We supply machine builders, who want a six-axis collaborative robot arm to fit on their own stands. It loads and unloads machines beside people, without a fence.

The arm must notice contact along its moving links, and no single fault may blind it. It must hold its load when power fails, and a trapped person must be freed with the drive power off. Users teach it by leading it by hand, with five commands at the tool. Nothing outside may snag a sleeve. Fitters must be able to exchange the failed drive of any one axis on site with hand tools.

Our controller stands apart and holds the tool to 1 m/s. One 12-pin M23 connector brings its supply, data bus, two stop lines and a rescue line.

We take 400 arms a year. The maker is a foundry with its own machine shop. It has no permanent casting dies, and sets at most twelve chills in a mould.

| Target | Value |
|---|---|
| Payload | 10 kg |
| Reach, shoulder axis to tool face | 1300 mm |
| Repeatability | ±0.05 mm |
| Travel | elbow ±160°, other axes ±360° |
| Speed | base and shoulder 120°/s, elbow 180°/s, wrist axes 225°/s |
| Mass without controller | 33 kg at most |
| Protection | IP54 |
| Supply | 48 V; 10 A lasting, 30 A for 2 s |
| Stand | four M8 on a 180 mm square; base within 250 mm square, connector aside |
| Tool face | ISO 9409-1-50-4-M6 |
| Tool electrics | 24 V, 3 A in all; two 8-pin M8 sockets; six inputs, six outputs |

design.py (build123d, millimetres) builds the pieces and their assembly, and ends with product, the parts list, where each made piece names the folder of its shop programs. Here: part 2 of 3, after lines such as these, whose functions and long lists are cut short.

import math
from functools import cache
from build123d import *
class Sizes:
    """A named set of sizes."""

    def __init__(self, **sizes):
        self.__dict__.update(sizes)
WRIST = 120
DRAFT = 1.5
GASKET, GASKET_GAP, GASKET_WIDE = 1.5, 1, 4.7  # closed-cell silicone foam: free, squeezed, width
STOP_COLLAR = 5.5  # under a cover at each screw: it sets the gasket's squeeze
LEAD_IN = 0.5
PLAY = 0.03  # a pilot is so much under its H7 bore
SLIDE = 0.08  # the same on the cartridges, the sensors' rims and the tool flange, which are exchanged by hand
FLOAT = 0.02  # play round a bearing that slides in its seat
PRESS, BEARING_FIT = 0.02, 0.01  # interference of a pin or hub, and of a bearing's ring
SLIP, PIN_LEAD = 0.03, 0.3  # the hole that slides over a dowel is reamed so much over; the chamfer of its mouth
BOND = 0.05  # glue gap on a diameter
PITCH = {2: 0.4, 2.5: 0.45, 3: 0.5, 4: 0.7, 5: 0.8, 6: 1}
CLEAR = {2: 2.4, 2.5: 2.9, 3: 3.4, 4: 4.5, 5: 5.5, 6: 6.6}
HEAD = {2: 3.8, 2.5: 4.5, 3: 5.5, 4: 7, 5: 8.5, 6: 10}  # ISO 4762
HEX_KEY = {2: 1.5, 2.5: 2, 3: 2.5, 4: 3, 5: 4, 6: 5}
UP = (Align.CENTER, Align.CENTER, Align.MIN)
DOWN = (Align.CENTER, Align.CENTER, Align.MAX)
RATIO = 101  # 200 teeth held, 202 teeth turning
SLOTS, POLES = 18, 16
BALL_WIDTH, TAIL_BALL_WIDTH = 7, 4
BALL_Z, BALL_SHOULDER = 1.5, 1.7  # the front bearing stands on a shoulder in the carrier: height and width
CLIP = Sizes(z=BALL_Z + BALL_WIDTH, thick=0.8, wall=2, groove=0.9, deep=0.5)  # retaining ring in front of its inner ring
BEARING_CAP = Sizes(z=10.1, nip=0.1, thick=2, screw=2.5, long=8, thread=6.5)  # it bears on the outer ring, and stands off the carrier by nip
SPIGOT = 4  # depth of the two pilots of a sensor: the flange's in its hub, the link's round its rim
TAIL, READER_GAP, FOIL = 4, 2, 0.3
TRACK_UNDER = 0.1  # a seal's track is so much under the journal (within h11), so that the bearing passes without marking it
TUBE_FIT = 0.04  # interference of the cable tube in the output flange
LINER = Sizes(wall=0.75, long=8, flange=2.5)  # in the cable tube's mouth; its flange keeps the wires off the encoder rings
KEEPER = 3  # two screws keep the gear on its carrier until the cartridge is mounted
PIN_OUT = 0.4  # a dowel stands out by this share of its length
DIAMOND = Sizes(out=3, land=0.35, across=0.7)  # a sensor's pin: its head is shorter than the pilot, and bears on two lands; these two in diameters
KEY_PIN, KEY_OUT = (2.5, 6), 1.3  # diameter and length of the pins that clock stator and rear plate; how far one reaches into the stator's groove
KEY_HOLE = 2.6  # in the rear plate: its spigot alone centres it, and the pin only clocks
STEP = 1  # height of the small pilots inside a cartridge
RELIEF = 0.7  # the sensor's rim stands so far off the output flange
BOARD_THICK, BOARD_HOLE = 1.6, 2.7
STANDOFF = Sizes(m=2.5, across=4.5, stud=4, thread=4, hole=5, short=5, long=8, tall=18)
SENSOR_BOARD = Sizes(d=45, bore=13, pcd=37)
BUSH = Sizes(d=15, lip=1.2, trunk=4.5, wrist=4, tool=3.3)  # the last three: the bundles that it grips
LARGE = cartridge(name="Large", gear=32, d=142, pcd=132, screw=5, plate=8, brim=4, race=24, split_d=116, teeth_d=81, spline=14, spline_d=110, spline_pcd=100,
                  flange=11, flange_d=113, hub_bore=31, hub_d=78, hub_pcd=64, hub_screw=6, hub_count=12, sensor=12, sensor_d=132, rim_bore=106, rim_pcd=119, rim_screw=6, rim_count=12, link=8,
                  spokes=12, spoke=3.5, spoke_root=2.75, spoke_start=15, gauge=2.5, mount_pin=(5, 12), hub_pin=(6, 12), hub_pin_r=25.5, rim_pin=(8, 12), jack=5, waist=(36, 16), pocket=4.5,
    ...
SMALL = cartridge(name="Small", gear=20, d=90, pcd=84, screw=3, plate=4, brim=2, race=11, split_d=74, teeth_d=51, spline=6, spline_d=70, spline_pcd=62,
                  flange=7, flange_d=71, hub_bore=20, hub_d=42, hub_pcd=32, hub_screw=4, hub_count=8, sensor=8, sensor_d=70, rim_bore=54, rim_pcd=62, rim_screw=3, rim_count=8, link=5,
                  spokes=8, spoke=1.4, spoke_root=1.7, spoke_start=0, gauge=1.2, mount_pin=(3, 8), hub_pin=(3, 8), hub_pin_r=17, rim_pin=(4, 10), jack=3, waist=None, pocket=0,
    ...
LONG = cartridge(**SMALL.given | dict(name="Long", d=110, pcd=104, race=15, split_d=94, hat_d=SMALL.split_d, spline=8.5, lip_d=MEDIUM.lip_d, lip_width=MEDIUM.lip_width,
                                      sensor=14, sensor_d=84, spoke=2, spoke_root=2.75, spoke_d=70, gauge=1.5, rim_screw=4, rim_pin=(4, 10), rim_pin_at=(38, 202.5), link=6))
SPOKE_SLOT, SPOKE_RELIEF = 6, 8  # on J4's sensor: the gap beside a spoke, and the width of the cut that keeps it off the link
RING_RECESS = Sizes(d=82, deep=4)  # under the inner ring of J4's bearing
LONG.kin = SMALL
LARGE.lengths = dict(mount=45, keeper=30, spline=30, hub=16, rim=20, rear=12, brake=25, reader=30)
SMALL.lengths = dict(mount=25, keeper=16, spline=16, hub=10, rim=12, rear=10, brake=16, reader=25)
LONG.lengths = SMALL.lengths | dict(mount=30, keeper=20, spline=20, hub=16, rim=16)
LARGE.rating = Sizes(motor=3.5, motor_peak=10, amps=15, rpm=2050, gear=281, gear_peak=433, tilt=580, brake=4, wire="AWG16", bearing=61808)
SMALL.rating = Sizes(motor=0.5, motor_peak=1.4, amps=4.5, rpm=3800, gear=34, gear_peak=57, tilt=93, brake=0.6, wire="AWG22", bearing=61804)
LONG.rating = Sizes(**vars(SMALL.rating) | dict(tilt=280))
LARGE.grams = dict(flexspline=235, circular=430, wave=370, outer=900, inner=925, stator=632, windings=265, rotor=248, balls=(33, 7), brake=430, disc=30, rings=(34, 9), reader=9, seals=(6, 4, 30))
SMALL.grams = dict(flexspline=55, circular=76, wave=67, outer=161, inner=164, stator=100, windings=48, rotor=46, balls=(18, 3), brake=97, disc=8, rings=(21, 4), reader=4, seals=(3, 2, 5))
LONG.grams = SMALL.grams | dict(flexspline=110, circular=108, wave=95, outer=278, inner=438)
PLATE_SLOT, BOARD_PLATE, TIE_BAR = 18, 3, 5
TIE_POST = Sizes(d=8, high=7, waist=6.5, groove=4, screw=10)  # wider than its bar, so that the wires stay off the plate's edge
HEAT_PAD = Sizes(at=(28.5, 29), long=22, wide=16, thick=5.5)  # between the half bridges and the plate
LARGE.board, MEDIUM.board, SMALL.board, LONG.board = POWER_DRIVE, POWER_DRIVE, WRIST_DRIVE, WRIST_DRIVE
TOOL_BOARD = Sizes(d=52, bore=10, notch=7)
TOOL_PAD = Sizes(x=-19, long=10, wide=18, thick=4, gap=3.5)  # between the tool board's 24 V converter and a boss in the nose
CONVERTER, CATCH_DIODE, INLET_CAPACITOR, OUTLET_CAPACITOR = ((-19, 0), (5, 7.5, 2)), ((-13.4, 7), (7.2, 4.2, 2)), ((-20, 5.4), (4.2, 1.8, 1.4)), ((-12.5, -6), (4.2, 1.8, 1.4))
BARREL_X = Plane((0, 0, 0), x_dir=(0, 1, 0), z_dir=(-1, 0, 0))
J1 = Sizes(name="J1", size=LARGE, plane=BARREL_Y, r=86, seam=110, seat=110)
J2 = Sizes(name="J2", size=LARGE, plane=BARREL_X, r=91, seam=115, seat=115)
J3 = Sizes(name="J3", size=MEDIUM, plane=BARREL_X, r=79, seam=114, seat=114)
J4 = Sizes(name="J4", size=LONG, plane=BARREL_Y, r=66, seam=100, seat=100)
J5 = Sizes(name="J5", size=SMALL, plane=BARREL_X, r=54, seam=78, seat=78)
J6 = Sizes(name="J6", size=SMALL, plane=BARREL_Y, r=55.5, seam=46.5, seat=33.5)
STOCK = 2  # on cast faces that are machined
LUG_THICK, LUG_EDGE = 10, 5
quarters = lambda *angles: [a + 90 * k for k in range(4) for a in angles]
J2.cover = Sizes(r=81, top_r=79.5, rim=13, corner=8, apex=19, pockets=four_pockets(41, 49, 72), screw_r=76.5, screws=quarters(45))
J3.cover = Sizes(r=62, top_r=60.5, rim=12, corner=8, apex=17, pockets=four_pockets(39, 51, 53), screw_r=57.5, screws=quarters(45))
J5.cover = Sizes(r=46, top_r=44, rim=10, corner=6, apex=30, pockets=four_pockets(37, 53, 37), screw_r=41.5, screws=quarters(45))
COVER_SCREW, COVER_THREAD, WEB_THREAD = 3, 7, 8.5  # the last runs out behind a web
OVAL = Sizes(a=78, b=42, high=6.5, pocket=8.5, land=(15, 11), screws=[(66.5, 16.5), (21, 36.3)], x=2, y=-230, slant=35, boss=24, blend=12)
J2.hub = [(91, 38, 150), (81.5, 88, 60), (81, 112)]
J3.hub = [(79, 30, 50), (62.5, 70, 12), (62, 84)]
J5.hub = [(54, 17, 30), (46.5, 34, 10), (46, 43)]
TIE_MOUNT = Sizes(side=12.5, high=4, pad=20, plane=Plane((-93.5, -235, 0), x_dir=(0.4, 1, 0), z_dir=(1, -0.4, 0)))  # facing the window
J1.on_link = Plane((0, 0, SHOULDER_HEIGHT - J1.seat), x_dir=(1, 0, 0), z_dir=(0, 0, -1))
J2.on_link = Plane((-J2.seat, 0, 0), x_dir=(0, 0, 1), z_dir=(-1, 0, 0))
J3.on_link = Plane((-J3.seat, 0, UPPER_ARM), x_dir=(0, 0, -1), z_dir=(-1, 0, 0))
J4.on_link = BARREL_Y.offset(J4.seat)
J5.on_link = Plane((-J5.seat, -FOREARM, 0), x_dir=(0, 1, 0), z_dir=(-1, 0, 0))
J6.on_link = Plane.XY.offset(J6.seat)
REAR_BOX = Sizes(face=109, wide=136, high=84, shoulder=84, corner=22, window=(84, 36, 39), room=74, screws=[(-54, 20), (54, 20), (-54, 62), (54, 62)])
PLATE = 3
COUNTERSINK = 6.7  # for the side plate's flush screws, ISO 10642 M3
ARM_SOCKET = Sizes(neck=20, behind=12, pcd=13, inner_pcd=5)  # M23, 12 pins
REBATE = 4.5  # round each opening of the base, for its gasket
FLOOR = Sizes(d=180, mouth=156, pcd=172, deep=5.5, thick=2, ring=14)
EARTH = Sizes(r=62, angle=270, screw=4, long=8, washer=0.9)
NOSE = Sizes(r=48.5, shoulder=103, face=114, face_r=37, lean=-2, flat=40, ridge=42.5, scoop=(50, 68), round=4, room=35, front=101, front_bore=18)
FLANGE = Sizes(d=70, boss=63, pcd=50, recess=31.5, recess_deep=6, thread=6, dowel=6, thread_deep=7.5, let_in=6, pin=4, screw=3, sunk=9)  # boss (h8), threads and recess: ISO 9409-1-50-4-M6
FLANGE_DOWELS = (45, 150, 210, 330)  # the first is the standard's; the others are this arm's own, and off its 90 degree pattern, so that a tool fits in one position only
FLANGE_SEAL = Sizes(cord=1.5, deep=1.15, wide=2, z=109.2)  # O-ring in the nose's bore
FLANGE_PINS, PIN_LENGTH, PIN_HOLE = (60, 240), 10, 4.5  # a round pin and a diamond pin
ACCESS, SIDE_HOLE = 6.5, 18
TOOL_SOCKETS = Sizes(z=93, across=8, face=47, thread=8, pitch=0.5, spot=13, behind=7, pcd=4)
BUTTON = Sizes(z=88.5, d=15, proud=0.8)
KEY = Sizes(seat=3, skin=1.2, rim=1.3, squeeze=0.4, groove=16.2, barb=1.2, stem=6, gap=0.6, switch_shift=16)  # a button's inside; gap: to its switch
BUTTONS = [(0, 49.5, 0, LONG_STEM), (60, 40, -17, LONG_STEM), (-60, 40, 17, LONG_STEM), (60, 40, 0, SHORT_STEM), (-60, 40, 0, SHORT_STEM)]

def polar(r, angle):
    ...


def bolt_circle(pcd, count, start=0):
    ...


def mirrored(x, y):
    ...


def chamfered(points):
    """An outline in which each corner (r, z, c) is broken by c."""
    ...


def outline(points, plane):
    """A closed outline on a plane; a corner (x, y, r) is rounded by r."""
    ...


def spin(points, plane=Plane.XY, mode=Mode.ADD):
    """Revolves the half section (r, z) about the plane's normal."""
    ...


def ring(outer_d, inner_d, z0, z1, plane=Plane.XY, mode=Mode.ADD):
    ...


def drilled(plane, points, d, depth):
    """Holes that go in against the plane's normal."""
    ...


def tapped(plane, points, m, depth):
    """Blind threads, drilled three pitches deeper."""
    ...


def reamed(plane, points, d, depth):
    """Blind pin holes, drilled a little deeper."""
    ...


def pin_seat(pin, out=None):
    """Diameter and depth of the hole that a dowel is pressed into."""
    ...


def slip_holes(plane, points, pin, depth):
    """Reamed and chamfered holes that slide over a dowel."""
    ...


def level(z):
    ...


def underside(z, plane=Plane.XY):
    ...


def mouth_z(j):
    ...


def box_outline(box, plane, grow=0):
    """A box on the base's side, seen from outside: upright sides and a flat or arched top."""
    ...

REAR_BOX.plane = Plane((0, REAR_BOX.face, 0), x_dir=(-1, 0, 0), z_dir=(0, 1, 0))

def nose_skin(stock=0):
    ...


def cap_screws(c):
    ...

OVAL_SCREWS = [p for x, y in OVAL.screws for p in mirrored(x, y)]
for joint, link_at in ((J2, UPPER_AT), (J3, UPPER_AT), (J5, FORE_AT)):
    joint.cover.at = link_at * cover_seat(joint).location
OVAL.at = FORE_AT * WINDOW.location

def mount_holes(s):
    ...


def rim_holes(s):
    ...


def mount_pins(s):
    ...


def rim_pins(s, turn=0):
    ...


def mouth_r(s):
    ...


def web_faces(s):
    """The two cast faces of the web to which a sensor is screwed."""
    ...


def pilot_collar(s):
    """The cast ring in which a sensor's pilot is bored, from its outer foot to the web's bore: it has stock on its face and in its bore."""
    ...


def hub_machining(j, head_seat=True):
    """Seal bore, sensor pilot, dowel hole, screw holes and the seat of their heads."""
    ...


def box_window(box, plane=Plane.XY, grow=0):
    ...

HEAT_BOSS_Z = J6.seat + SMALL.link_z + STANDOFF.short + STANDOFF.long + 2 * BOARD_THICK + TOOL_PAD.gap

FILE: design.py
def nose_room(past=1):
    root, (front, back) = J6.seat + mouth_z(J6), (J6.seat + z for z in web_faces(SMALL))
    collar = [(r, J6.seat + z) for r, z in pilot_collar(SMALL)[2:4]]
    with BuildPart() as room:
        spin([(0, root - past), (mouth_r(SMALL), root - past), (mouth_r(SMALL), root + 10), (SMALL.flange_d / 2 + 1.5, collar[0][1]), *collar, (SMALL.rim_bore / 2 - STOCK, front),
              (SMALL.rim_bore / 2 - STOCK, back), (NOSE.room, back, 2), (NOSE.room, NOSE.front, 3), (NOSE.front_bore, NOSE.front), (NOSE.front_bore, NOSE.face + past), (0, NOSE.face + past)])
        with BuildSketch(level(HEAT_BOSS_Z - STOCK)):  # boss that takes the tool board's heat
            with Locations((TOOL_PAD.x, 0)):
                RectangleRounded(TOOL_PAD.long, TOOL_PAD.wide, 2)
        extrude(amount=FLANGE_FLOOR - HEAT_BOSS_Z, taper=-DRAFT, mode=Mode.SUBTRACT)
    return room.part


def side_plane(angle, out, shift, z):
    """A plane on the nose's side, looking outward."""
    return Plane(Vector(*polar(out, angle), z) + Vector(*polar(shift, angle + 90)), x_dir=(*polar(1, angle + 90), 0), z_dir=(*polar(1, angle), 0))


BUTTON_SEATS = [side_plane(*button[:3], BUTTON.z) for button in BUTTONS]
SOCKET_SEATS = [side_plane(180, TOOL_SOCKETS.face, side * TOOL_SOCKETS.across, TOOL_SOCKETS.z) for side in (1, -1)]
FLANGE_FLOOR = NOSE.face - FLANGE.let_in
on_flange = lambda angles: [polar(FLANGE.pcd / 2, a) for a in angles]


def make_nose():
    with BuildPart() as nose:
        add(nose_skin())
        add(nose_room(), mode=Mode.SUBTRACT)
        hub_machining(J6, head_seat=False)
        drilled(level(NOSE.face), rim_holes(SMALL), ACCESS, NOSE.face - J6.seat - SMALL.link_z - SMALL.link)  # the driver's way to the sensor screws
        ring(SMALL.rim_bore, 0, *web_faces(SMALL), J6.on_link, Mode.SUBTRACT)  # the tool board passes here
        ring(SMALL.rim_bore - 0.5, 0, HEAT_BOSS_Z - STOCK - 1, HEAT_BOSS_Z, mode=Mode.SUBTRACT)
        spin([(0, FLANGE_FLOOR), (FLANGE.d / 2, FLANGE_FLOOR), (FLANGE.d / 2, NOSE.face - LEAD_IN), (FLANGE.d / 2 + LEAD_IN + 1, NOSE.face + 1), (0, NOSE.face + 1)], mode=Mode.SUBTRACT)
        ring(FLANGE.d + 2 * FLANGE_SEAL.deep, 0, FLANGE_SEAL.z, FLANGE_SEAL.z + FLANGE_SEAL.wide, mode=Mode.SUBTRACT)
        tapped(level(FLANGE_FLOOR), on_flange(FLANGE_DOWELS), FLANGE.screw, FLANGE_FLOOR - NOSE.front + 1)
        drilled(level(FLANGE_FLOOR), on_flange(FLANGE_PINS), FLANGE.pin - PRESS, FLANGE_FLOOR - NOSE.front + 1)
        for seat in BUTTON_SEATS:
            drilled(seat.offset(3), [(0, 0)], BUTTON.d, 3 + KEY.seat)
            drilled(seat.offset(KEY.barb - KEY.seat), [(0, 0)], KEY.groove, KEY.barb)
            drilled(seat, [(0, 0)], KEY.stem + 0.5, SIDE_HOLE)
        for seat in SOCKET_SEATS:
            drilled(seat.offset(5), [(0, 0)], TOOL_SOCKETS.spot, 5)
            drilled(seat, [(0, 0)], TOOL_SOCKETS.thread, SIDE_HOLE)
    return nose.part


def tool_flange_profile():
    r, boss, recess = (FLANGE.d - SLIDE) / 2, FLANGE.boss / 2, FLANGE.recess / 2
    return chamfered([(0, FLANGE_FLOOR), (r, FLANGE_FLOOR, 0.8), (r, NOSE.face, 0.3), (boss, NOSE.face), (boss, WRIST, 1), (recess, WRIST, LEAD_IN), (recess, WRIST - FLANGE.recess_deep), (0, WRIST - FLANGE.recess_deep)])


def make_tool_flange():
    with BuildPart() as flange:
        spin(tool_flange_profile())
        tapped(level(WRIST), on_flange(quarters(0)), FLANGE.thread, FLANGE.thread_deep)
        drilled(level(WRIST), on_flange(FLANGE_DOWELS), FLANGE.dowel, FLANGE.sunk)  # the tool's dowels; the flange's own screws lie at their floors, set in sealant
        drilled(level(WRIST), on_flange(FLANGE_DOWELS), CLEAR[FLANGE.screw], WRIST - FLANGE_FLOOR)
        slip_holes(underside(FLANGE_FLOOR), from_below(on_flange(FLANGE_PINS)), (FLANGE.pin, PIN_LENGTH), PIN_HOLE)
        drilled(level(FLANGE_FLOOR + PIN_HOLE + 1), on_flange(FLANGE_PINS), FLANGE.pin - 0.2, 1)
    return flange.part


def make_button(length):
    """Silicone key: its rim seals in the seat and catches in the groove, and its skin springs the stem back."""
    r, barb, stem, under = (BUTTON.d + KEY.squeeze) / 2, KEY.groove / 2, KEY.stem / 2, BUTTON.proud - KEY.skin
    floor, catch = -KEY.seat, KEY.barb - KEY.seat
    with BuildPart() as button:
        spin([(0, BUTTON.proud), (r - 0.05, BUTTON.proud, 0.6), (r, catch), (barb, catch), (r - 0.3, floor), (r - KEY.rim, floor), (r - KEY.rim - 0.1, under),
              (stem, under), (stem - 0.3, -length), (0, -length)])
    return button.part


# ================================================================ plates and gaskets
def make_box_plate(box):
    with BuildPart() as plate:
        extrude(box_outline(box, Plane.XY), PLATE)
        with Locations((0, 0, PLATE / 2)):  # clear of the floor
            Box(2 * box.wide, 2, PLATE, mode=Mode.SUBTRACT)
        drilled(level(PLATE), box.screws, CLEAR[COVER_SCREW], PLATE)
        if box is REAR_BOX:
            drilled(level(PLATE), [(0, box.window[2])], ARM_SOCKET.neck + 0.3, PLATE)
        else:
            with Locations(level(PLATE)), Locations(*box.screws):
                Cone(0, COUNTERSINK / 2, COUNTERSINK / 2, align=DOWN, mode=Mode.SUBTRACT)
    return plate.part


def make_floor_plate():
    with BuildPart() as plate:
        Cylinder(FLOOR.d / 2, FLOOR.thick, align=UP)
        drilled(level(FLOOR.thick), bolt_circle(FLOOR.pcd, 4, 45), CLEAR[COVER_SCREW], FLOOR.thick)
    return plate.part


def board_sides(k):
    """Each of a knuckle's joints with the turn of its drive board on the plate."""
    return [(j, 0 if j.plane is BARREL_X else 180) for j in k.joints]


def make_board_plate(k):
    with BuildPart() as plate:
        with BuildSketch():
            Circle(k.mouth - 1.5)
            Rectangle(k.joints[0].size.board.long + 2, 2 * (k.lug[1] + LUG_EDGE - 1), mode=Mode.INTERSECT)
            Rectangle(2 * k.mouth, PLATE_SLOT, mode=Mode.SUBTRACT)
            with Locations(*tie_posts(k)):  # the harnesses are tied to posts on these bars
                Rectangle(TIE_BAR, PLATE_SLOT)
        extrude(amount=BOARD_PLATE)
        fillet(plate.edges().filter_by(Axis.Z), 2)
        drilled(level(BOARD_PLATE), mirrored(*k.lug), CLEAR[COVER_SCREW], BOARD_PLATE)
        drilled(level(BOARD_PLATE), post_holes(k), STANDOFF.m, BOARD_PLATE)
    return plate.part


def tie_posts(k):
    return [(x, 0) for x in k.bars]


def tie_post_profile():
    return chamfered([(BOARD_HOLE / 2, 0), (TIE_POST.d / 2, 0, 0.4), (TIE_POST.d / 2, TIE_POST.high, 0.4), (BOARD_HOLE / 2, TIE_POST.high)])


def make_tie_post():
    """A spool: its groove keeps the cable tie."""
    with BuildPart() as post:
        spin(tie_post_profile())
        ring(TIE_POST.d, TIE_POST.waist, (TIE_POST.high - TIE_POST.groove) / 2, (TIE_POST.high + TIE_POST.groove) / 2, mode=Mode.SUBTRACT)
    return post.part


def post_holes(k):
    return tie_posts(k) + [(-x, -y) if turn else (x, y) for j, turn in board_sides(k) for x, y in j.size.board.holes]


def drive_outline(b):
    x, near, far = b.long / 2, PLATE_SLOT / 2, PLATE_SLOT / 2 + b.wide
    return [(-x, near), (x, near), (x, far - b.corner), (x - b.corner, far), (b.corner - x, far), (-x, far - b.corner)]


def make_drive_board(b):
    with BuildPart() as board:
        extrude(outline(drive_outline(b), Plane.XY), BOARD_THICK)
        drilled(level(BOARD_THICK), b.holes, BOARD_HOLE, BOARD_THICK)
    return board.part


def make_sensor_board():
    with BuildPart() as board:
        ring(SENSOR_BOARD.d, SENSOR_BOARD.bore, 0, BOARD_THICK)
        drilled(level(BOARD_THICK), POST_HOLES, BOARD_HOLE, BOARD_THICK)
    return board.part


def make_tool_board():
    with BuildPart() as board:
        with BuildSketch():
            Circle(TOOL_BOARD.d / 2)
            Circle(TOOL_BOARD.bore / 2, mode=Mode.SUBTRACT)
            with Locations(*[Rot(0, 0, angle) * Pos(out - stem + 9, shift) for angle, out, shift, stem in BUTTONS if shift]):  # two stems reach their switches through notches
                RectangleRounded(20, TOOL_BOARD.notch, 1, mode=Mode.SUBTRACT)
        extrude(amount=BOARD_THICK)
        drilled(level(BOARD_THICK), POST_HOLES, BOARD_HOLE, BOARD_THICK)
    return board.part


def make_gasket(c):
    screws = OVAL_SCREWS if c is OVAL else cap_screws(c)
    rim = lambda inset, mode: Ellipse(c.a - inset, c.b - inset, mode=mode) if c is OVAL else Circle(c.r - inset, mode=mode)
    with BuildPart() as gasket:
        with BuildSketch():
            rim(0, Mode.ADD)
            rim(GASKET_WIDE, Mode.SUBTRACT)
            with Locations(*screws):  # it runs on round the inner side of each collar
                Circle(GASKET_WIDE)
                Circle(STOP_COLLAR / 2 + 0.05, mode=Mode.SUBTRACT)
            rim(0.2, Mode.INTERSECT)
        extrude(amount=GASKET)
    return gasket.part


def make_box_gasket(box):
    with BuildPart() as gasket:
        extrude(box_window(box, grow=REBATE - 0.3), GASKET)
        extrude(box_window(box), GASKET, mode=Mode.SUBTRACT)
    return gasket.part


def make_floor_gasket():
    with BuildPart() as gasket:
        ring(FLOOR.mouth + 2 * (REBATE - 0.3), FLOOR.mouth, 0, GASKET)
    return gasket.part


# ================================================================ cartridge, made pieces
keeper_holes = lambda s: bolt_circle(s.pcd, 2, 90)
rear_holes = lambda s: bolt_circle(s.rear_pcd, 4, 22.5)
brake_holes = lambda s: bolt_circle(s.brake_pcd, 4, -45)
cap_holes = lambda s: bolt_circle(s.cap_pcd, 4, 45)
spline_holes = lambda s: bolt_circle(s.spline_pcd, s.hub_count, 0 if s.kin is SMALL else 15)
hub_holes = lambda s: bolt_circle(s.hub_pcd, s.hub_count, 22.5 if s.kin is SMALL else 0)
hub_pins = lambda s: [polar(s.hub_pin_r, 180 if s.kin is SMALL else 195)]
jack_holes = lambda s: bolt_circle(2 * s.hub_pin_r, 2, 90 if s.kin is SMALL else 105)
carrier_pocket = lambda s: (s.hat_d - 8, s.cap_d + 2)
rear_pocket = lambda s: (s.stator_d - 3, s.brake_pcd + 2 * s.rear_screw)
rear_pins = lambda s: [polar(s.rear_pcd / 2, 180)]
stator_key = lambda s: Plane((KEY_OUT - s.stator_d / 2, 0, s.stack_z + s.stack / 2), z_dir=(-1, 0, 0))
POST_HOLES = bolt_circle(SENSOR_BOARD.pcd, 4, 45)
REAR_THREAD = 8
sunk = lambda m: (HEAD[m] + 0.5, m + 0.3)


def carrier_profile(s):
    sleeve, stator, pilot, boss = (s.sleeve_d - SLIDE) / 2, (s.stator_d + BOND) / 2, (s.hat_d - PLAY) / 2, s.cap_d / 2
    top, shoulder = BEARING_CAP.z - BEARING_CAP.nip, s.ball_d / 2 - BALL_SHOULDER
    return chamfered([(stator, s.sleeve_z, 0.3), (sleeve, s.sleeve_z, 0.3), (sleeve, 0), (s.d / 2, 0, 0.3), (s.d / 2, s.plate, 0.3), (pilot, s.plate), (pilot, s.plate + STEP, 0.3),
                      (boss, s.plate + STEP), (boss, top, 0.3), (s.ball_seat, top, LEAD_IN), (s.ball_seat, BALL_Z), (shoulder, BALL_Z), (shoulder, 0),
                      (s.stator_d / 2 - 1.5, 0), (s.stator_d / 2 - 1.5, s.stack_z + s.stack), (stator, s.stack_z + s.stack)])


def make_motor_carrier(s):
    with BuildPart() as carrier:
        spin(carrier_profile(s))
        drilled(level(s.plate), mount_holes(s), CLEAR[s.screw], s.plate)
        drilled(level(s.plate), keeper_holes(s), KEEPER, s.plate)
        drilled(level(s.plate), mount_pins(s), s.mount_pin[0] + SLIP, s.plate)
        if s.pocket:
            ring(*carrier_pocket(s), s.plate + STEP - s.pocket, s.plate + STEP, mode=Mode.SUBTRACT)
        tapped(level(BEARING_CAP.z - BEARING_CAP.nip), cap_holes(s), BEARING_CAP.screw, BEARING_CAP.thread)
        tapped(underside(s.sleeve_z), from_below(rear_holes(s)), s.rear_screw, REAR_THREAD)
        reamed(underside(s.sleeve_z), from_below(rear_pins(s)), *pin_seat(KEY_PIN))
        drilled(stator_key(s).offset(2 * KEY_PIN[1]), [(0, 0)], KEY_PIN[0] - PRESS, 2 * KEY_PIN[1])
    return carrier.part


def from_below(points):
    return [(x, -y) for x, y in points]


def bearing_cap_profile(s):
    c, spigot, room, bore, boss = BEARING_CAP, s.ball_seat - PLAY / 2, s.ball_d / 2 - BALL_SHOULDER, s.journal / 2 + 1, s.seal_d / 2 + 2
    top = s.seal_z + s.seal_width + 0.3
    return chamfered([(room, CLIP.z), (spigot, CLIP.z, 0.3), (spigot, c.z), (s.cap_d / 2, c.z, 0.3), (s.cap_d / 2, c.z + c.thick, 0.3), (boss, c.z + c.thick), (boss, top, 0.3),
                      (s.seal_d / 2, top, LEAD_IN), (s.seal_d / 2, s.seal_z), (bore, s.seal_z), (bore, c.z), (room, c.z)])


def make_bearing_cap(s):
    """Clamps the front bearing, which takes the wave generator's thrust both ways (270 N at most); its web keeps the seal off the inner ring."""
    with BuildPart() as cap:
        spin(bearing_cap_profile(s))
        drilled(level(BEARING_CAP.z + BEARING_CAP.thick), cap_holes(s), CLEAR[BEARING_CAP.screw], BEARING_CAP.thick)
    return cap.part


def rear_plate_profile(s):
    r, spigot, boss, top = s.sleeve_d / 2 - 0.25, (s.stator_d + BOND - PLAY) / 2, s.ball_d / 2 + 3, s.rear_ball_z + BALL_WIDTH - 1
    seat, bore = (s.ball_d + FLOAT) / 2, s.washer.bore / 2
    return chamfered([(bore, s.brake_z), (r, s.brake_z), (r, s.sleeve_z), (spigot, s.sleeve_z), (spigot, s.sleeve_z + STEP, 0.3), (boss, s.sleeve_z + STEP), (boss, top, 0.3),
                      (seat, top, LEAD_IN), (seat, s.washer_z), (bore, s.washer_z)])


def make_rear_plate(s):
    with BuildPart() as plate:
        spin(rear_plate_profile(s))
        top = level(s.sleeve_z + STEP)
        drilled(top, rear_holes(s), s.rear_screw + 0.2, s.rear + STEP)
        drilled(top, brake_holes(s), s.rear_screw, s.rear + STEP)
        drilled(top, rear_pins(s), KEY_HOLE, s.rear + STEP)
        drilled(top, [(s.lead_r, 0)], s.outlet, s.rear + STEP)
        if s is LARGE:
            ring(*rear_pocket(s), s.sleeve_z + STEP - s.pocket, s.sleeve_z + STEP, mode=Mode.SUBTRACT)
    return plate.part


def shaft_seats(s):
    """The ground steps, from tail to nose: (diameter, from, to)."""
    journal, brake_seat = s.journal + BEARING_FIT, s.journal - 0.2
    return ([(s.tail, s.tail_z, s.tail_z + TAIL), (brake_seat, s.tail_z + TAIL, s.rear_ball_z - 0.4), (journal, s.rear_ball_z - 0.4, s.rear_ball_z + BALL_WIDTH)],
            [(journal, BALL_Z, s.track_z), (s.journal - TRACK_UNDER, s.track_z, s.wave_z), (s.wave, s.wave_z, s.wave_top), (s.nose, s.wave_top, s.cone_z)])


def shaft_profile(s, stock=0):
    """stock is what the lathe leaves on the ground steps."""
    bore, collar, seat, rotor_top, (rear, front) = s.shaft_bore / 2, s.journal / 2 + 1.5, (s.rotor_bore - BOND) / 2, s.stack_z + s.stack, shaft_seats(s)
    tail, brake, journal, _, track, wave, nose = (d / 2 + stock for d, _, _ in rear + front)
    return chamfered([(bore, s.tail_z, (s.tail - s.shaft_bore) / 2 - 1), (tail, s.tail_z, 0.3), (tail, s.tail_z + TAIL), (brake, s.tail_z + TAIL, 0.3), (brake, rear[1][2]),
                      (journal, s.rear_ball_z), (journal, s.rear_ball_z + BALL_WIDTH), (collar, s.rear_ball_z + BALL_WIDTH),
                      (collar, s.stack_z), (seat, s.stack_z, LEAD_IN), (seat, rotor_top), (s.rotor_bore / 2 + 1.5, rotor_top), (s.rotor_bore / 2 + 1.5, rotor_top + 2), (collar, rotor_top + 2),
                      (collar, BALL_Z), (journal, BALL_Z), (journal, s.track_z), (track, s.track_z + 0.4), (track, s.wave_z, 0.3), (wave, s.wave_z), (wave, s.wave_top, 0.3),
                      (nose, s.wave_top), (nose, s.cone_z), (nose - s.cone / 2, s.nose_top), (bore, s.nose_top)])


def flats(s, across, z0, z1, mode=Mode.SUBTRACT):
    """Two driving flats, off a shaft or in a hub."""
    with Locations(*[(0, side * (across + 3) / 2, z0) for side in (1, -1)]):
        Box(0.55 * s.journal, 3, z1 - z0, align=UP, mode=mode)


def shaft_waist(s):
    """Root diameter, lower flank and width of the groove under the rotor."""
    root, wide = s.waist
    return root, s.stack_z + (s.stack - wide) / 2, wide


def make_motor_shaft(s):
    """Both seals' tracks are induction hardened to 56 HRC and plunge ground."""
    with BuildPart() as shaft:
        spin(shaft_profile(s))
        if s.waist:
            root, z, wide = shaft_waist(s)
            ring(s.rotor_bore, root, z, z + wide, mode=Mode.SUBTRACT)
        ring(s.journal + 1, s.journal - 2 * CLIP.deep, CLIP.z, CLIP.z + CLIP.groove, mode=Mode.SUBTRACT)
        flats(s, s.wave_flats, s.wave_z, s.wave_top)
        flats(s, s.brake_flats, s.tail_z + TAIL, s.flats_z)
    return shaft.part


def output_flange_profile(s):
    pilot, spigot, low, bore = (s.teeth_d + 3 - PLAY) / 2, (s.hub_bore - PLAY) / 2, s.flange_z - STEP, s.tube_seat / 2
    return chamfered([(s.nose_seal_d / 2, low, 0.3), (pilot, low, 0.3), (pilot, s.flange_z), (s.flange_d / 2, s.flange_z, 0.3), (s.flange_d / 2, s.sensor_z - RELIEF, 0.3),
                      (s.hub_d / 2, s.sensor_z - RELIEF), (s.hub_d / 2, s.sensor_z), (spigot, s.sensor_z), (spigot, s.sensor_z + SPIGOT, LEAD_IN), (bore, s.sensor_z + SPIGOT, 0.3),
                      (bore, s.tube_stop, 0.2), (s.nose / 2 + 1, s.tube_stop), (s.nose / 2 + 1, s.cone_z), (s.nose_seal_d / 2, s.cone_z)])


def make_output_flange(s):
    with BuildPart() as flange:
        spin(output_flange_profile(s))
        drilled(level(s.sensor_z), spline_holes(s), CLEAR[s.screw], s.flange)
        drilled(level(s.sensor_z - RELIEF), spline_holes(s), *sunk(s.screw))
        drilled(level(s.sensor_z), hub_holes(s), s.hub_screw, s.flange + STEP)
        reamed(level(s.sensor_z), hub_pins(s), *pin_seat(s.hub_pin, DIAMOND.out))
    return flange.part


def tube_profile(s):
    bore, journal, seat, top = s.tube_bore / 2, (s.tube_seat - FLOAT) / 2, (s.tube_seat + TUBE_FIT) / 2, s.sensor_z + SPIGOT
    return chamfered([(bore, s.ring_z, 0.2), (s.ring_seat / 2, s.ring_z, 0.2), (s.ring_seat / 2, s.ring_top), (journal, s.ring_top, 0.1), (journal, s.tail_z + 1), (s.tube_d / 2, s.tail_z + 1),
                      (s.tube_d / 2, s.tube_stop), (seat, s.tube_stop), (seat, top, 0.3), (bore, top, 0.4)])


def make_cable_tube(s):
    """The hollow output shaft: it shields the harness from the motor shaft and turns the output's encoder ring.
    It is pressed into the flange up to its shoulder, and its tail floats in a ball bearing right beside the ring."""
    with BuildPart() as tube:
        spin(tube_profile(s))
    return tube.part


def sensor_windows(s):
    with BuildSketch(level(s.sensor_z)) as windows:
        Circle(s.rim_bore / 2)
        if s.spoke_d > s.rim_bore:
            with PolarLocations(s.spoke_d / 2, s.spokes):
                Rectangle(s.rim_bore / 2, s.spoke + 2 * SPOKE_SLOT)
            Circle(s.spoke_d / 2, mode=Mode.INTERSECT)
        Circle(s.hub_d / 2, mode=Mode.SUBTRACT)
        with PolarLocations(s.rim_bore / 2, s.spokes):
            Rectangle(s.rim_bore, s.spoke, mode=Mode.SUBTRACT)
        fillet(windows.vertices(), s.spoke_root)  # milled, not wire-cut
    return windows.sketch.rotate(Axis.Z, s.spoke_start)


def spoke_relief(s):
    """The radii between which the cutter's centre runs along a spoke that passes under the link."""
    return (s.rim_bore + SPOKE_RELIEF) / 2 - 1, (s.spoke_d - SPOKE_RELIEF) / 2 + 2

def make_torque_sensor(s):
    """Narrow, deep spokes: they bend under torque and are stiff against tilt. At rated torque each bridge gives 0.7, 0.9 or 0.6 mV/V (large, medium, the others).
    The large one bears the whole arm's tilt on J1: its spokes start between the hub's counterbores and end at the rim's screws.
    On J4 the forearm and payload stress the roots to 175 MPa, and a hard stop (230 N m of tilt, 57 of torque) to 540, of 750."""
    with BuildPart() as sensor:
        spin(sensor_profile(s))
        extrude(sensor_windows(s), s.sensor, dir=(0, 0, 1), mode=Mode.SUBTRACT)
        top = level(s.link_z)
        drilled(top, hub_holes(s), CLEAR[s.hub_screw], s.sensor)
        drilled(top, hub_holes(s), *sunk(s.hub_screw))
        slip_holes(underside(s.sensor_z), from_below(hub_pins(s)), s.hub_pin, s.sensor)
        drilled(top, jack_holes(s), s.jack, s.sensor)
        drilled(top, rim_holes(s), s.rim_screw, s.sensor)
        reamed(top, rim_pins(s), *pin_seat(s.rim_pin, DIAMOND.out))
        tapped(top, POST_HOLES, STANDOFF.m, STANDOFF.hole)
        if s.spoke_d > s.rim_bore:
            start, end = spoke_relief(s)
            with BuildSketch(top):
                with PolarLocations((start + end) / 2, s.spokes, s.spoke_start):
                    SlotCenterToCenter(end - start, SPOKE_RELIEF)
            extrude(amount=-RELIEF, mode=Mode.SUBTRACT)
    return sensor.part


def sensor_profile(s):
    return chamfered([(s.hub_bore / 2, s.sensor_z, LEAD_IN), (s.sensor_d / 2 - 0.25, s.sensor_z, 0.3), (s.sensor_d / 2 - 0.25, s.link_z - 4), ((s.sensor_d - SLIDE) / 2, s.link_z - 3.5),
                      ((s.sensor_d - SLIDE) / 2, s.link_z, LEAD_IN), (s.hub_bore / 2, s.link_z, LEAD_IN)])


# ================================================================ cartridge, bought units
def make_flexspline(s):
    """Hat form; its 200 fine teeth are drawn as a smooth band."""
    r, skin = s.teeth_d / 2, s.race_z - 0.6
    with BuildPart() as hat:
        spin([(s.hat_d / 2, s.plate), (s.d / 2 - 0.2, s.plate), (s.d / 2 - 0.2, s.race_z), (r - 0.4, s.race_z), (r - 0.4, s.wave_z), (r, s.wave_z), (r, s.wave_top), (r - 1, s.wave_top),
              (r - 1, skin), (s.hat_d / 2, skin)])
        drilled(level(s.race_z), mount_holes(s), CLEAR[s.screw], s.brim)
        drilled(level(s.race_z), keeper_holes(s), CLEAR[KEEPER], s.brim)
    return hat.part


def make_circular_spline(s):
    with BuildPart() as spline:
        ring(s.spline_d, s.teeth_d + 0.4, s.spline_z, s.flange_z)
        ring(s.teeth_d + 3, 0, s.flange_z - STEP - 0.2, s.flange_z, mode=Mode.SUBTRACT)
        drilled(level(s.flange_z), spline_holes(s), CLEAR[s.screw], s.spline)
    return spline.part


def make_wave_generator(s):
    """The oval cam with its thin ball bearing; the oval, a few tenths, isn't drawn."""
    with BuildPart() as cam:
        ring(s.teeth_d - 2.2, s.wave - PRESS, s.wave_z, s.wave_top)
        flats(s, s.wave_flats, s.wave_z, s.wave_top, Mode.ADD)
        for z in (s.wave_z, s.wave_top - s.spline / 4):
            ring(0.9 * s.teeth_d, 0.78 * s.teeth_d, z, z + s.spline / 4, mode=Mode.SUBTRACT)
    return cam.part


def raceway(s, r):
    """The vee in which the crossed rollers run; they are drawn as part of the inner ring."""
    middle, vee = s.race_z + s.race / 2, s.race / 8
    return [(r, middle - vee), (r + vee, middle), (r, middle + vee)]


def make_roller_outer_ring(s):
    r = s.split_d / 2 + 0.1
    with BuildPart() as outer:
        spin([(s.d / 2, s.race_z), (r, s.race_z), *raceway(s, r), (r, s.spline_z), (s.d / 2, s.spline_z, 0.3)])
        drilled(level(s.spline_z), mount_holes(s), CLEAR[s.screw], s.race)
        drilled(level(s.spline_z), keeper_holes(s), CLEAR[KEEPER], s.race)
        if s.kin is not SMALL:
            drilled(level(s.spline_z), keeper_holes(s), *sunk(KEEPER))
    return outer.part


def make_roller_inner_ring(s):
    r, bore = s.split_d / 2, s.teeth_d / 2 + 1.5
    with BuildPart() as inner:
        spin([(bore, s.race_z + 0.5), (r, s.race_z + 0.5), *raceway(s, r), (r, s.spline_z), (bore, s.spline_z)])
        if s is LONG:
            ring(RING_RECESS.d, 0, s.race_z, s.race_z + 0.5 + RING_RECESS.deep, mode=Mode.SUBTRACT)
        drilled(level(s.spline_z), spline_holes(s), s.screw, 3 * s.screw)
    return inner.part


def make_stator(s):
    with BuildPart() as stack:
        ring(s.stator_d, s.gap_d, s.stack_z, s.stack_z + s.stack)
        with Locations((0, 0, s.stack_z)), PolarLocations(s.gap_d / 2, SLOTS):
            Box(2.4, 1.2, s.stack, align=UP, mode=Mode.SUBTRACT)
        with Locations((-s.stator_d / 2, 0, s.stack_z)):  # key groove, opposite the leads
            Box(2 * KEY_OUT + 0.4, KEY_PIN[0] + 0.1, s.stack, align=UP, mode=Mode.SUBTRACT)
    return stack.part


def make_windings(s):
    with BuildPart() as coils:
        for z0, z1, crown in ((s.stack_z - s.winding, s.stack_z, s.stack_z - s.winding), (s.stack_z + s.stack, -1, -1)):
            ring(s.stator_d - 5, s.gap_d + 2.6, z0, z1)
            with Locations((0, 0, crown)), PolarLocations((s.stator_d + s.gap_d) / 4, SLOTS, 180 / SLOTS):
                Box((s.stator_d - s.gap_d) / 2, 1, 1.4 * s.winding, mode=Mode.SUBTRACT)
        with Locations((s.lead_r, 0, s.brake_z - 1)):  # sleeve of the three phase leads
            Cylinder(s.outlet / 2 - 0.3, s.stack_z - s.winding - s.brake_z + 2, align=UP)
    return coils.part


def make_rotor(s):
    with BuildPart() as rotor:
        ring(s.gap_d - 1.2, s.rotor_bore, s.stack_z, s.stack_z + s.stack)
        with Locations((0, 0, s.stack_z)), PolarLocations(s.gap_d / 2, POLES):
            Box(6, 0.6, s.stack, align=UP, mode=Mode.SUBTRACT)
    return rotor.part


def make_ball_ring(bore, d, wide, inner):
    """One ring of a thin ball bearing; balls and cage are drawn as a bead on the inner one."""
    middle, gap = (bore + d) / 4, (d - bore) / 12
    side, back, play = (middle - gap, bore / 2, 0) if inner else (middle + gap, d / 2, 0.05)
    crest, half = middle + 1.7 * gap + play, 1.5 * gap + play
    with BuildPart() as race:
        spin(chamfered([(back, 0, 0.3 * gap), (side, 0), (side, wide / 2 - half), (crest, wide / 2 - half), (crest, wide / 2 + half), (side, wide / 2 + half),
                        (side, wide), (back, wide, 0.3 * gap)]))
    return race.part


def make_retaining_ring(s):
    """Spiral ring without lugs."""
    bore = s.journal - 2 * CLIP.deep
    with BuildPart() as clip:
        ring(bore + 2 * CLIP.wall, bore, 0, CLIP.thick)
        with Locations((s.journal / 2, 0)):
            Box(3 * CLIP.wall, CLIP.wall, CLIP.thick, align=UP, mode=Mode.SUBTRACT)
    return clip.part


def make_tube_liner(s):
    r, bore, flange = s.tube_bore / 2, s.tube_bore / 2 - LINER.wall, s.ring_seat / 2
    with BuildPart() as liner:
        spin([(bore, -LINER.flange, 1), (flange, -LINER.flange), (flange, 0), (r, 0), (r, LINER.long - 1), (r - 0.3, LINER.long), (bore, LINER.long)])
    return liner.part


def make_wave_washer(s):
    """Three waves, at their working height: they preload the motor's two bearings and take up the lengths' scatter."""
    wave = (s.washer.high - s.washer.thick) / 2
    rims = [Edge.make_spline([(*polar(d / 2, a), wave + polar(wave, 3 * a)[0]) for a in range(0, 360, 10)], periodic=True) for d in (s.washer.bore, s.ball_d - 0.4)]
    with BuildPart() as washer:
        extrude(Face.make_surface_from_curves(*rims), s.washer.thick, dir=(0, 0, 1))
    return washer.part


def make_lip_seal(shaft_d, d, wide):
    r, lip = d / 2, shaft_d / 2
    with BuildPart() as seal:
        spin([(r, 0), (r, wide), (r - 1, wide), (r - 1, 0.8), (lip + 1.3, 0.8), (lip + 0.7, wide - 0.4), (lip, wide - 0.7), (lip + 0.5, 0)])
    return seal.part


def make_brake(s):
    """Friction plate, armature and coil yoke on four sleeves; drawn lifted, as under current. A collar centres it in the rear plate."""
    with BuildPart() as brake:
        for z0, z1 in ((s.brake_z - 6, s.brake_z - 4.3), (s.reader_z, s.brake_z - 6.2)):
            ring(s.brake_d, s.journal + 8, z0, z1)
        ring(s.brake_d, s.journal + 2, s.brake_z - 1.5, s.brake_z)
        ring(s.washer.bore - SLIDE, s.journal + 2, s.brake_z, s.washer_z - 0.1)
        with Locations(level(s.reader_z)), Locations(*brake_holes(s)):
            Cylinder(s.rear_screw / 2 + 1.2, s.brake_length, align=UP)
        drilled(level(s.brake_z), brake_holes(s), s.rear_screw + 0.2, s.brake_length)
    return brake.part


def make_brake_disc(s):
    hub_z, bore = max(s.brake_z - 8.5, s.tail_z + TAIL + 0.5), s.journal - 0.1
    with BuildPart() as disc:
        ring(s.brake_pcd - s.rear_screw - 4, bore, s.brake_z - 4.15, s.brake_z - 1.65)
        ring(s.journal + 7, bore, hub_z, s.brake_z - 1.65)
        flats(s, s.brake_flats + 0.06, hub_z, s.brake_z - 1.65, Mode.ADD)
    return disc.part


def make_motor_ring(s):
    """Its hub, ground to a bearing's limits, is pressed on the shaft's tail with retaining compound, and the cable tube's bearing into the same bore."""
    r, bore = s.tail / 2, (s.tail - BEARING_FIT) / 2
    with BuildPart() as track:
        spin([(bore, s.tail_z + TAIL), (r + 3, s.tail_z + TAIL), (r + 3, s.reader_z - 0.8), (r + 7, s.reader_z - 0.8), (r + 7, s.ring_z), (r + 2, s.ring_z),
              (r + 2, s.tail_ball_z), (bore, s.tail_ball_z)])
    return track.part


def make_output_ring(s):
    with BuildPart() as track:
        ring(s.tail + 2.5, s.ring_seat + BOND, s.ring_z, s.ring_top)
    return track.part


def reader_outlet(s):
    return s.brake_d / 2 - 6, 0, s.ring_z - READER_GAP - BOARD_THICK - 1.5


def make_encoder_reader(s):
    """One chip over the motor's ring, and two opposite ones over the output's, whose mean cancels run-out and the reader's own offset.
    Each ring has its own supply and its own BiSS line with a checksum."""
    face, chip_r = s.ring_z - READER_GAP, s.tube_d / 2 + 2
    with BuildPart() as reader:
        with BuildSketch(level(face)):
            Circle(s.brake_d / 2)
            Polygon((0, 0), polar(s.brake_d, -55), polar(s.brake_d, 55), align=None, mode=Mode.INTERSECT)
            Circle(chip_r + 3)
            Circle(chip_r - 1.6, mode=Mode.SUBTRACT)
            split(bisect_by=Plane.YZ.offset(-2.5))
        extrude(amount=-BOARD_THICK)
        with Locations(level(face)):
            with Locations(*brake_holes(s)[:2]):  # feet
                Cylinder(s.rear_screw / 2 + 1.2, s.reader_z - face, align=UP)
            with Locations((0, chip_r), (0, -chip_r), (s.tail / 2 + 4.5, 0)):
                Box(3, 3, READER_GAP - 0.6, align=UP)
        with Locations(reader_outlet(s)):
            Box(3, 9, 1.5, align=UP)
        drilled(level(s.reader_z), brake_holes(s)[:2], s.rear_screw + 0.2, s.reader_z - face + BOARD_THICK)
    return reader.part


def gauge_outlet(s, side=1):
    return 0, side * ((s.rim_bore + s.hub_d) / 4 + 0.5), s.link_z + FOIL


def make_gauge_foil(s):
    """Two separate full bridges, on alternate spokes. The foil's ring lies on the spokes' roots, and its tabs fold down both flanks of each spoke:
    each gauge lies by the root at half height, where tilt bends nothing, and has its opposite arm on the same spoke, at the same temperature."""
    hub, left = s.hub_d / 2, (Align.MIN, Align.CENTER)
    with BuildPart() as foil:
        with Locations(level(s.link_z)), PolarLocations(hub + s.spoke_root + s.gauge / 2, s.spokes, s.spoke_start):
            with Locations((0, 0, FOIL)):
                Box(s.gauge, s.spoke + 2 * FOIL, s.sensor / 2 + s.gauge, align=DOWN)
            Box(s.gauge, s.spoke, s.sensor, align=DOWN, mode=Mode.SUBTRACT)
        with BuildSketch(level(s.link_z)):
            Circle(hub + 1.5)
            with PolarLocations(hub, s.spokes, s.spoke_start):
                Rectangle(s.spoke_root + 0.5, s.spoke, align=left)
            Rectangle(7, 2 * gauge_outlet(s)[1] + 2)  # stiffened tabs for the leads
            Circle(hub + 0.3, mode=Mode.SUBTRACT)
        extrude(amount=FOIL)
    return foil.part


# ================================================================ standard parts
@cache
def make_screw(m, length):
    with BuildPart() as screw:
        Cylinder(HEAD[m] / 2, m, align=UP)
        Cylinder(m / 2, length, align=DOWN)
        with BuildSketch(level(m)):
            RegularPolygon(HEX_KEY[m] / 2, 6, major_radius=False)
        extrude(amount=-0.55 * m, mode=Mode.SUBTRACT)
    return screw.part


def make_flush_screw(m, length):
    with BuildPart() as screw:
        Cone(0, COUNTERSINK / 2, COUNTERSINK / 2, align=DOWN)
        Cylinder(m / 2, length, align=DOWN)
        with BuildSketch():
            RegularPolygon(1, 6, major_radius=False)
        extrude(amount=-1.1, mode=Mode.SUBTRACT)
    return screw.part


def make_standoff(length):
    """Hexagon standoff M2.5, stud below and thread above."""
    with BuildPart() as post:
        with BuildSketch():
            RegularPolygon(STANDOFF.across / 2, 6, major_radius=False)
        extrude(amount=length)
        Cylinder(STANDOFF.m / 2, STANDOFF.stud, align=DOWN)
        drilled(level(length), [(0, 0)], STANDOFF.m, STANDOFF.thread)
    return post.part


def make_dowel(d, length):
    with BuildPart() as pin:
        Cylinder(d / 2, length, align=UP)
        chamfer(pin.edges().filter_by(GeomType.CIRCLE), d / 10)
    return pin.part


def make_diamond_pin(d, length):
    """Its head is relieved along x, which is set toward the joint's axis: the pilot alone centres, and the pin only clocks."""
    land, across = DIAMOND.land * d / 2, DIAMOND.across * d / 2
    with BuildPart() as pin:
        add(make_dowel(d, length))
        with BuildSketch(level(length)):
            Circle(d)
            Polygon((across, 0), (land, d / 2 + 0.1), (-land, d / 2 + 0.1), (-across, 0), (-land, -d / 2 - 0.1), (land, -d / 2 - 0.1), align=None, mode=Mode.SUBTRACT)
        extrude(amount=-DIAMOND.out, mode=Mode.SUBTRACT)
    return pin.part


def make_lock_washer():
    """DIN 127 B for M4, pressed flat."""
    with BuildPart() as washer:
        ring(7.6, 4.6, 0, EARTH.washer)
        with Locations(Location((3.8, 0, EARTH.washer / 2), (30, 0, 0))):
            Box(3.8, 0.25, 4, mode=Mode.SUBTRACT)
    return washer.part


def make_flange_seal():
    with BuildPart() as seal:
        Torus(FLANGE.d / 2 + FLANGE_SEAL.deep / 2, FLANGE_SEAL.cord / 2)
    return seal.part


def make_heat_pad():
    with BuildPart() as pad:
        Box(HEAT_PAD.long, HEAT_PAD.wide, HEAT_PAD.thick, align=UP)
    return pad.part


def make_tool_heat_pad():
    """Putty, drawn as it is pressed round the parts and down onto the board's ground copper."""
    with BuildPart() as pad:
        Box(TOOL_PAD.long, TOOL_PAD.wide, TOOL_PAD.thick, align=UP)
        for (x, y), body in (CONVERTER, CATCH_DIODE, INLET_CAPACITOR, OUTLET_CAPACITOR):
            with Locations((x - TOOL_PAD.x, y)):
                Box(*body, align=UP, mode=Mode.SUBTRACT)
    return pad.part


def make_tie_mount():
    with BuildPart() as mount:
        Box(TIE_MOUNT.side, TIE_MOUNT.side, 1, align=UP)
        Box(8, 4, TIE_MOUNT.high, align=UP)
        with Locations((0, 0, 1)):
            Box(4, 4, 1.6, align=UP, mode=Mode.SUBTRACT)
    return mount.part


def make_cable_bush(bore):
    """Grips the harness in a sensor board, so that it twists along the whole cable tube."""
    r, neck = BUSH.d / 2, SENSOR_BOARD.bore / 2
    with BuildPart() as bush:
        spin(chamfered([(bore / 2, -BUSH.lip, 0.8), (r, -BUSH.lip, 0.8), (r, 0), (neck, 0), (neck, BOARD_THICK), (r, BOARD_THICK), (r, BOARD_THICK + BUSH.lip, 0.8), (bore / 2, BOARD_THICK + BUSH.lip, 0.8)]))
    return bush.part


ARM_SOCKET.pins = [*bolt_circle(ARM_SOCKET.pcd, 9), *bolt_circle(ARM_SOCKET.inner_pcd, 3)]
TOOL_SOCKETS.pins = [*bolt_circle(TOOL_SOCKETS.pcd, 7), (0, 0)]


def make_arm_socket():
    """M23 panel socket without its lock nut; the plate lies between z = -PLATE and 0."""
    with BuildPart() as socket:
        spin(chamfered([(0, -ARM_SOCKET.behind), (ARM_SOCKET.neck / 2, -ARM_SOCKET.behind, LEAD_IN), (ARM_SOCKET.neck / 2, 0), (14, 0), (14, 4, LEAD_IN), (11.5, 4), (11.5, 20, LEAD_IN),
                        (10, 20), (10, 8), (0, 8)]))
        with Locations(level(8)):
            with Locations(ARM_SOCKET.pins[-1]):
                Cylinder(1, 10, align=UP)  # earth, which mates first
            with Locations(*ARM_SOCKET.pins[:-1]):
                Cylinder(0.5, 9, align=UP)
    return socket.part


def make_socket_nut():
    with BuildPart() as nut:
        with BuildSketch():
            RegularPolygon(12, 6, major_radius=False)
            Circle(ARM_SOCKET.neck / 2, mode=Mode.SUBTRACT)
        extrude(amount=3)
    return nut.part


def make_tool_socket():
    """M8 panel socket, eight contacts."""
    with BuildPart() as socket:
        Cylinder(TOOL_SOCKETS.thread / 2, TOOL_SOCKETS.behind, align=DOWN)
        with BuildSketch():
            RegularPolygon(5, 6, major_radius=False)
        extrude(amount=4.5)
        drilled(level(4.5), [(0, 0)], 7, 1)
        drilled(level(4.5), TOOL_SOCKETS.pins, 0.8, 4)
    return socket.part


# ================================================================ putting it together
PLACES, PIECES, BODIES, JOINS, COUPLES = {}, {}, {"base": []}, [], []
J1.bodies, J2.bodies, J3.bodies = ("shoulder", "base"), ("shoulder", "upper arm"), ("elbow", "upper arm")  # (housing's, output's)
J4.bodies, J5.bodies, J6.bodies = ("elbow", "forearm"), ("wrist", "forearm"), ("wrist", "tool")
WHITE = "#f2f2f2 paint"


def made(name, material, finish):
    PIECES[name] = {"folder": name.lower().replace(" ", "_"), "material": material, "finish": finish}
    return name


def bought(name, sold_as, material=None, finish=None, grams=None, threads=None):
    facts = {"bought": sold_as, "material": material, "finish": finish, "grams": grams, "threads": threads}
    PIECES[name] = {key: value for key, value in facts.items() if value}
    return name


def thread(m, start, end, male=False, pitch=None):
    return {"male": male, "d": m, "pitch": pitch or PITCH[m], "from": list(start), "to": list(end)}


def point(at, *xyz):
    return [round(v, 3) for v in (at * Pos(*xyz)).position]


def heading(at, x=0, y=0, z=1):
    return [round(v, 6) for v in ((at * Pos(x, y, z)).position - at.position).normalized()]


def put(piece, body, at):
    """Places the next copy of a piece, and gives its name."""
    PLACES.setdefault(piece, []).append(at)
    copy = f"{piece}-{len(PLACES[piece])}"
    BODIES.setdefault(body, []).append(copy)
    return copy


def step(at, side, travel, *names):
    return {"put": list(names), "from": heading(at, z=side), "travel": travel}


def screws(m, length, body, at, points, z, side=1, way=0):
    """One step of screws whose heads bear on the height z, on that side of it. All but the earth screw and those of the plastic covers go in with thread locker.
    They are of grade 12.9; on the joints' faces M3, M4, M5 and M6 are tightened to 2, 4.5, 9 and 15 N m."""
    piece = bought(f"Screw M{m}x{length}", f"ISO4762 M{m}x{length}", finish="bright steel")
    return step(at, side, way or length + 2, *[put(piece, body, at * Pos(x, y, z) * Rot(90 - 90 * side, 0, 0)) for x, y in points])


def standoffs(length, body, at, points, z):
    threads = [thread(STANDOFF.m, (0, 0, 0), (0, 0, -STANDOFF.stud), True), thread(STANDOFF.m, (0, 0, length), (0, 0, length - STANDOFF.thread))]
    piece = bought(f"Standoff {length} mm", f"hexagon standoff M2.5 x {length}, male and female", "brass", "nickel", threads=threads)
    return step(at, 1, 8, *[put(piece, body, at * Pos(x, y, z)) for x, y in points])


def dowels(pin, holder, body, at, points, out=None):
    """One step of dowels that are pressed into a face, at z = 0, and stand out of it."""
    d, length = pin
    piece = bought(f"Dowel {d}x{length}", f"hardened dowel pin {d} m6 x {length}, ISO 8734", "bearing steel", "bright steel")
    pins = [put(piece, body, at * Pos(x, y, (out or PIN_OUT * length) - length)) for x, y in points]
    JOINS.extend([p, holder, "press"] for p in pins)
    return step(at, 1, length + 5, *pins)


def diamond_pin(pin, holder, body, at, points):
    """Pressed into a face at z = 0, with its lands square to the radius."""
    (d, length), [(x, y)] = pin, points
    piece = bought(f"Diamond pin {d}x{length}", f"hardened and ground dowel pin {d} m6 x {length}, with a diamond head {DIAMOND.out} long", "bearing steel", "bright steel")
    copy = put(piece, body, at * Pos(x, y, DIAMOND.out - length) * Rot(0, 0, math.degrees(math.atan2(y, x))))
    JOINS.append([copy, holder, "press"])
    return step(at, 1, length + 5, copy)


def board_posts(j):
    """J4's and J5's sensor boards stand high, so that their bushes leave the leads more length to twist."""
    return STANDOFF.tall if j in (J4, J5) else STANDOFF.short


def output_at(j):
    """Where the flange stands: further out on the long gear."""
    return j.at * Pos(0, 0, j.size.flange_z - j.size.kin.flange_z)


def build_cartridge(j):
    """Motor, brake, gear and encoders of one joint, built on the bench; the faces round the gear's grease get flange sealant.
    No press force passes through balls: the shaft stands with its other end on an anvil, and one flat sleeve pushes both rings of the front bearing.
    The cap's seal goes on back first, over a fitting sleeve."""
    s, at, (fixed, output), rotor = j.size, j.at, j.bodies, f"{j.name} rotor"
    g, r, n, own, c = s.grams, s.rating, s.kin.name, s.name, Sizes()
    gear = f"strain wave reducer, hat unit {s.gear} with crossed roller bearing {s.d} x {s.race}, {RATIO} to 1, mean torque to {r.gear} N m, peak {r.gear_peak} N m, tilting moment {r.tilt} N m"
    motor = f"frameless torque motor {s.stator_d} x {s.stack}, 48 V, {r.motor} N m at {r.amps} A, peak {r.motor_peak} N m, {r.rpm} rpm"
    ball = f"deep groove ball bearing {r.bearing}-2RZ, {s.journal} x {s.ball_d} x {BALL_WIDTH}"
    tail_ball = f"thin deep groove ball bearing, shielded, {s.tube_seat} x {s.tail} x {TAIL_BALL_WIDTH}"
    brake = f"spring-applied brake {r.brake} N m, 48 V, hollow, {s.brake_d} x {s.brake_length}"
    encoder = f"magnetic encoder, two rings and a two-channel reader, absolute 20 bit, multi-turn with a non-volatile counter, bore {s.ring_seat:g}"
    c.carrier = put(made(f"{own} motor carrier", "aluminium 6061-T6", "anodised aluminium"), fixed, at)
    c.cap = put(made(f"{n} bearing cap", "aluminium 6061-T6", "aluminium"), fixed, at)
    c.plate = put(made(f"{n} rear plate", "aluminium 6061-T6", "aluminium"), fixed, at)
    c.shaft = put(made(f"{own} motor shaft", "alloy steel 42CrMo4", "bright steel"), rotor, at)
    c.flange = put(made(f"{n} output flange", "aluminium 7075-T6", "aluminium"), output, output_at(j))
    c.tube = put(made(f"{own} cable tube", "aluminium 6061-T6", "aluminium"), output, at)
    c.stator = put(bought(f"{n} stator", motor, "laminated silicon steel", "steel", g["stator"]), fixed, at)
    c.windings = put(bought(f"{n} windings", motor, "copper, potted", "copper", g["windings"]), fixed, at)
    c.rotor = put(bought(f"{n} rotor", motor, "steel ring with neodymium magnets", "nickel", g["rotor"]), rotor, at)
    c.flexspline = put(bought(f"{own} flexspline", gear, "alloy steel", "bright steel", g["flexspline"]), fixed, at)
    c.circular = put(bought(f"{own} circular spline", gear, "ductile iron", "grey steel", g["circular"]), output, at)
    c.wave = put(bought(f"{own} wave generator", gear, "bearing steel", "bright steel", g["wave"]), rotor, at)
    c.outer = put(bought(f"{own} crossed roller outer ring", gear, "bearing steel", "grey steel", g["outer"]), fixed, at)
    threads = [thread(s.screw, (x, y, s.spline_z), (x, y, s.spline_z - 3 * s.screw)) for x, y in spline_holes(s)]
    c.inner = put(bought(f"{own} crossed roller inner ring", gear, "bearing steel", "bright steel", g["inner"], threads), output, at)
    c.brake = put(bought(f"{n} brake", brake, "mild steel S235", "zinc steel", g["brake"]), fixed, at)
    c.disc = put(bought(f"{n} brake disc", brake, "steel hub, disc with linings", "black linings", g["disc"]), rotor, at)
    c.motor_ring = put(bought(f"{n} motor encoder ring", encoder, "steel with a magnetic track", "black", g["rings"][0]), rotor, at)
    c.output_ring = put(bought(f"{n} output encoder ring", encoder, "steel with a magnetic track", "black", g["rings"][1]), output, at)
    c.reader = put(bought(f"{n} encoder reader", encoder, "FR4", "green", g["reader"]), fixed, at)
    c.seal = put(bought(f"{n} shaft seal", f"shaft seal {s.journal} x {s.seal_d} x {s.seal_width}, NBR", "rubber NBR", "black rubber", g["seals"][0]), fixed,
                 at * Pos(0, 0, s.seal_z))
    c.nose_seal = put(bought(f"{n} flange seal", f"shaft seal {s.nose} x {s.nose_seal_d} x {s.seal_width}, NBR", "rubber NBR", "black rubber", g["seals"][1]), output,
                      at * underside(s.cone_z).location)
    c.liner = put(bought(f"{n} tube liner", f"flanged plastic bush {s.tube_bore - 2 * LINER.wall:g} x {s.tube_bore} x {LINER.long}", "acetal (POM)", "white plastic"), output, at * Pos(0, 0, s.ring_z))
    c.clip = put(bought(f"{n} retaining ring", f"spiral retaining ring (circlip) for a {s.journal} mm shaft, {CLIP.thick} thick", "spring steel", "blackened steel"), rotor, at * Pos(0, 0, CLIP.z))
    front, rear = ([put(bought(f"{n} bearing {side} ring", ball, "bearing steel", "bright steel", g["balls"][0] / 2), body, at * Pos(0, 0, z)) for side, body in (("inner", rotor), ("outer", fixed))]
                   for z in (BALL_Z, s.rear_ball_z))
    tail = [put(bought(f"{n} tube bearing {side} ring", tail_ball, "bearing steel", "bright steel", g["balls"][1] / 2), body, at * Pos(0, 0, s.tail_ball_z))
            for side, body in (("inner", output), ("outer", rotor))]
    spring = bought(f"{n} wave washer", f"wave spring washer {s.ball_d - 0.4} x {s.washer.bore} x {s.washer.thick}, free height {s.washer.free}", "spring steel", "bright steel")
    PIECES[spring]["flexible"] = PIECES[f"{n} retaining ring"]["flexible"] = True
    c.washer = put(spring, fixed, at * Pos(0, 0, s.washer_z))
    JOINS.extend([a, b, "press"] for a, b in ((c.seal, c.cap), (c.nose_seal, c.flange), (front[0], c.shaft), (rear[0], c.shaft), (front[1], c.carrier), (c.wave, c.shaft),
                                              (c.tube, c.flange), (c.liner, c.tube), (c.motor_ring, c.shaft), (tail[1], c.motor_ring)))
    JOINS.extend([a, b, "glue"] for a, b in ((c.stator, c.carrier), (c.rotor, c.shaft), (c.motor_ring, c.shaft), (c.output_ring, c.tube)))
    JOINS.append([c.clip, c.shaft, "snap"])
    COUPLES.append({"follows": rotor, "drive": j.name, "ratio": RATIO, "between": [c.wave, c.circular], "unit": True})
    j.copies = c
    return [{"group": f"{j.name} shaft", "steps": [{"put": [c.shaft]}, step(at, -1, 70, c.rotor), step(at, -1, 40, *rear)]},
            {"group": f"{j.name} cap", "steps": [{"put": [c.cap]}, step(at, 1, 10, c.seal)]},
            {"group": f"{j.name} output", "steps": [{"put": [c.flange]}, step(at, -1, 10, c.nose_seal), step(at, -1, 25, c.tube),
                                                    diamond_pin(s.hub_pin, c.flange, output, at * Pos(0, 0, s.sensor_z), hub_pins(s))]},
            {"group": f"{j.name} cartridge", "steps": [
                {"put": [c.carrier]}, dowels(KEY_PIN, c.carrier, fixed, at * stator_key(s).location, [(0, 0)], KEY_PIN[1]),
                dowels(KEY_PIN, c.carrier, fixed, at * underside(s.sleeve_z).location, from_below(rear_pins(s))),
                step(at, -1, 50, c.stator, c.windings), step(at, -1, 100, f"@{j.name} shaft"), step(at, 1, 60, *front), step(at, 1, 60, c.clip), step(at, 1, 60, f"@{j.name} cap"),
                screws(BEARING_CAP.screw, BEARING_CAP.long, fixed, at, cap_holes(s), BEARING_CAP.z + BEARING_CAP.thick),
                step(at, -1, 40, c.washer), step(at, -1, 40, c.plate), screws(s.rear_screw, s.lengths["rear"], fixed, at, rear_holes(s), s.brake_z, -1),
                step(at, 1, 60, c.flexspline, c.outer, c.inner, c.circular, c.wave),
                screws(KEEPER, s.lengths["keeper"], fixed, at, keeper_holes(s), s.spline_z - (0 if s.kin is SMALL else sunk(KEEPER)[1])),
                step(at, -1, 30, c.brake, c.disc), screws(s.rear_screw, s.lengths["brake"], fixed, at, brake_holes(s)[2:], s.reader_z, -1),
                step(at, -1, 15, c.motor_ring), step(at, -1, 15, *tail),
                step(at, 1, 130, f"@{j.name} output"), screws(s.screw, s.lengths["spline"], output, at, spline_holes(s), s.sensor_z - RELIEF - sunk(s.screw)[1]),
                step(at, -1, 10, c.output_ring), step(at, -1, 15, c.liner), step(at, -1, 15, c.reader),
                screws(s.rear_screw, s.lengths["reader"], fixed, at, brake_holes(s)[:2], s.ring_z - READER_GAP - BOARD_THICK, -1)]},
            gauge_sensor(j)]


def gauge_sensor(j):
    """The gauges are bonded, cured and calibrated before the sensor goes on its joint."""
    s, at, output, c = j.size, j.at, j.bodies[1], j.copies
    c.sensor = put(made(f"{s.name} torque sensor", "alloy steel 42CrMo4", "blackened steel"), output, at)
    c.foil = put(bought(f"{s.name} gauge foil", f"two strain gauge full bridges 350 ohm on foil, {2 * s.spokes} grids, {s.hub_d} mm circle, for spokes {s.spoke} x {s.sensor}", "polyimide", "#c8842a plastic", 0.3), output, at)
    JOINS.append([c.foil, c.sensor, "glue"])
    return {"group": f"{j.name} sensor", "steps": [{"put": [c.sensor]}, diamond_pin(s.rim_pin, c.sensor, output, at * Pos(0, 0, s.link_z), rim_pins(s)), step(at, 1, 15, c.foil)]}
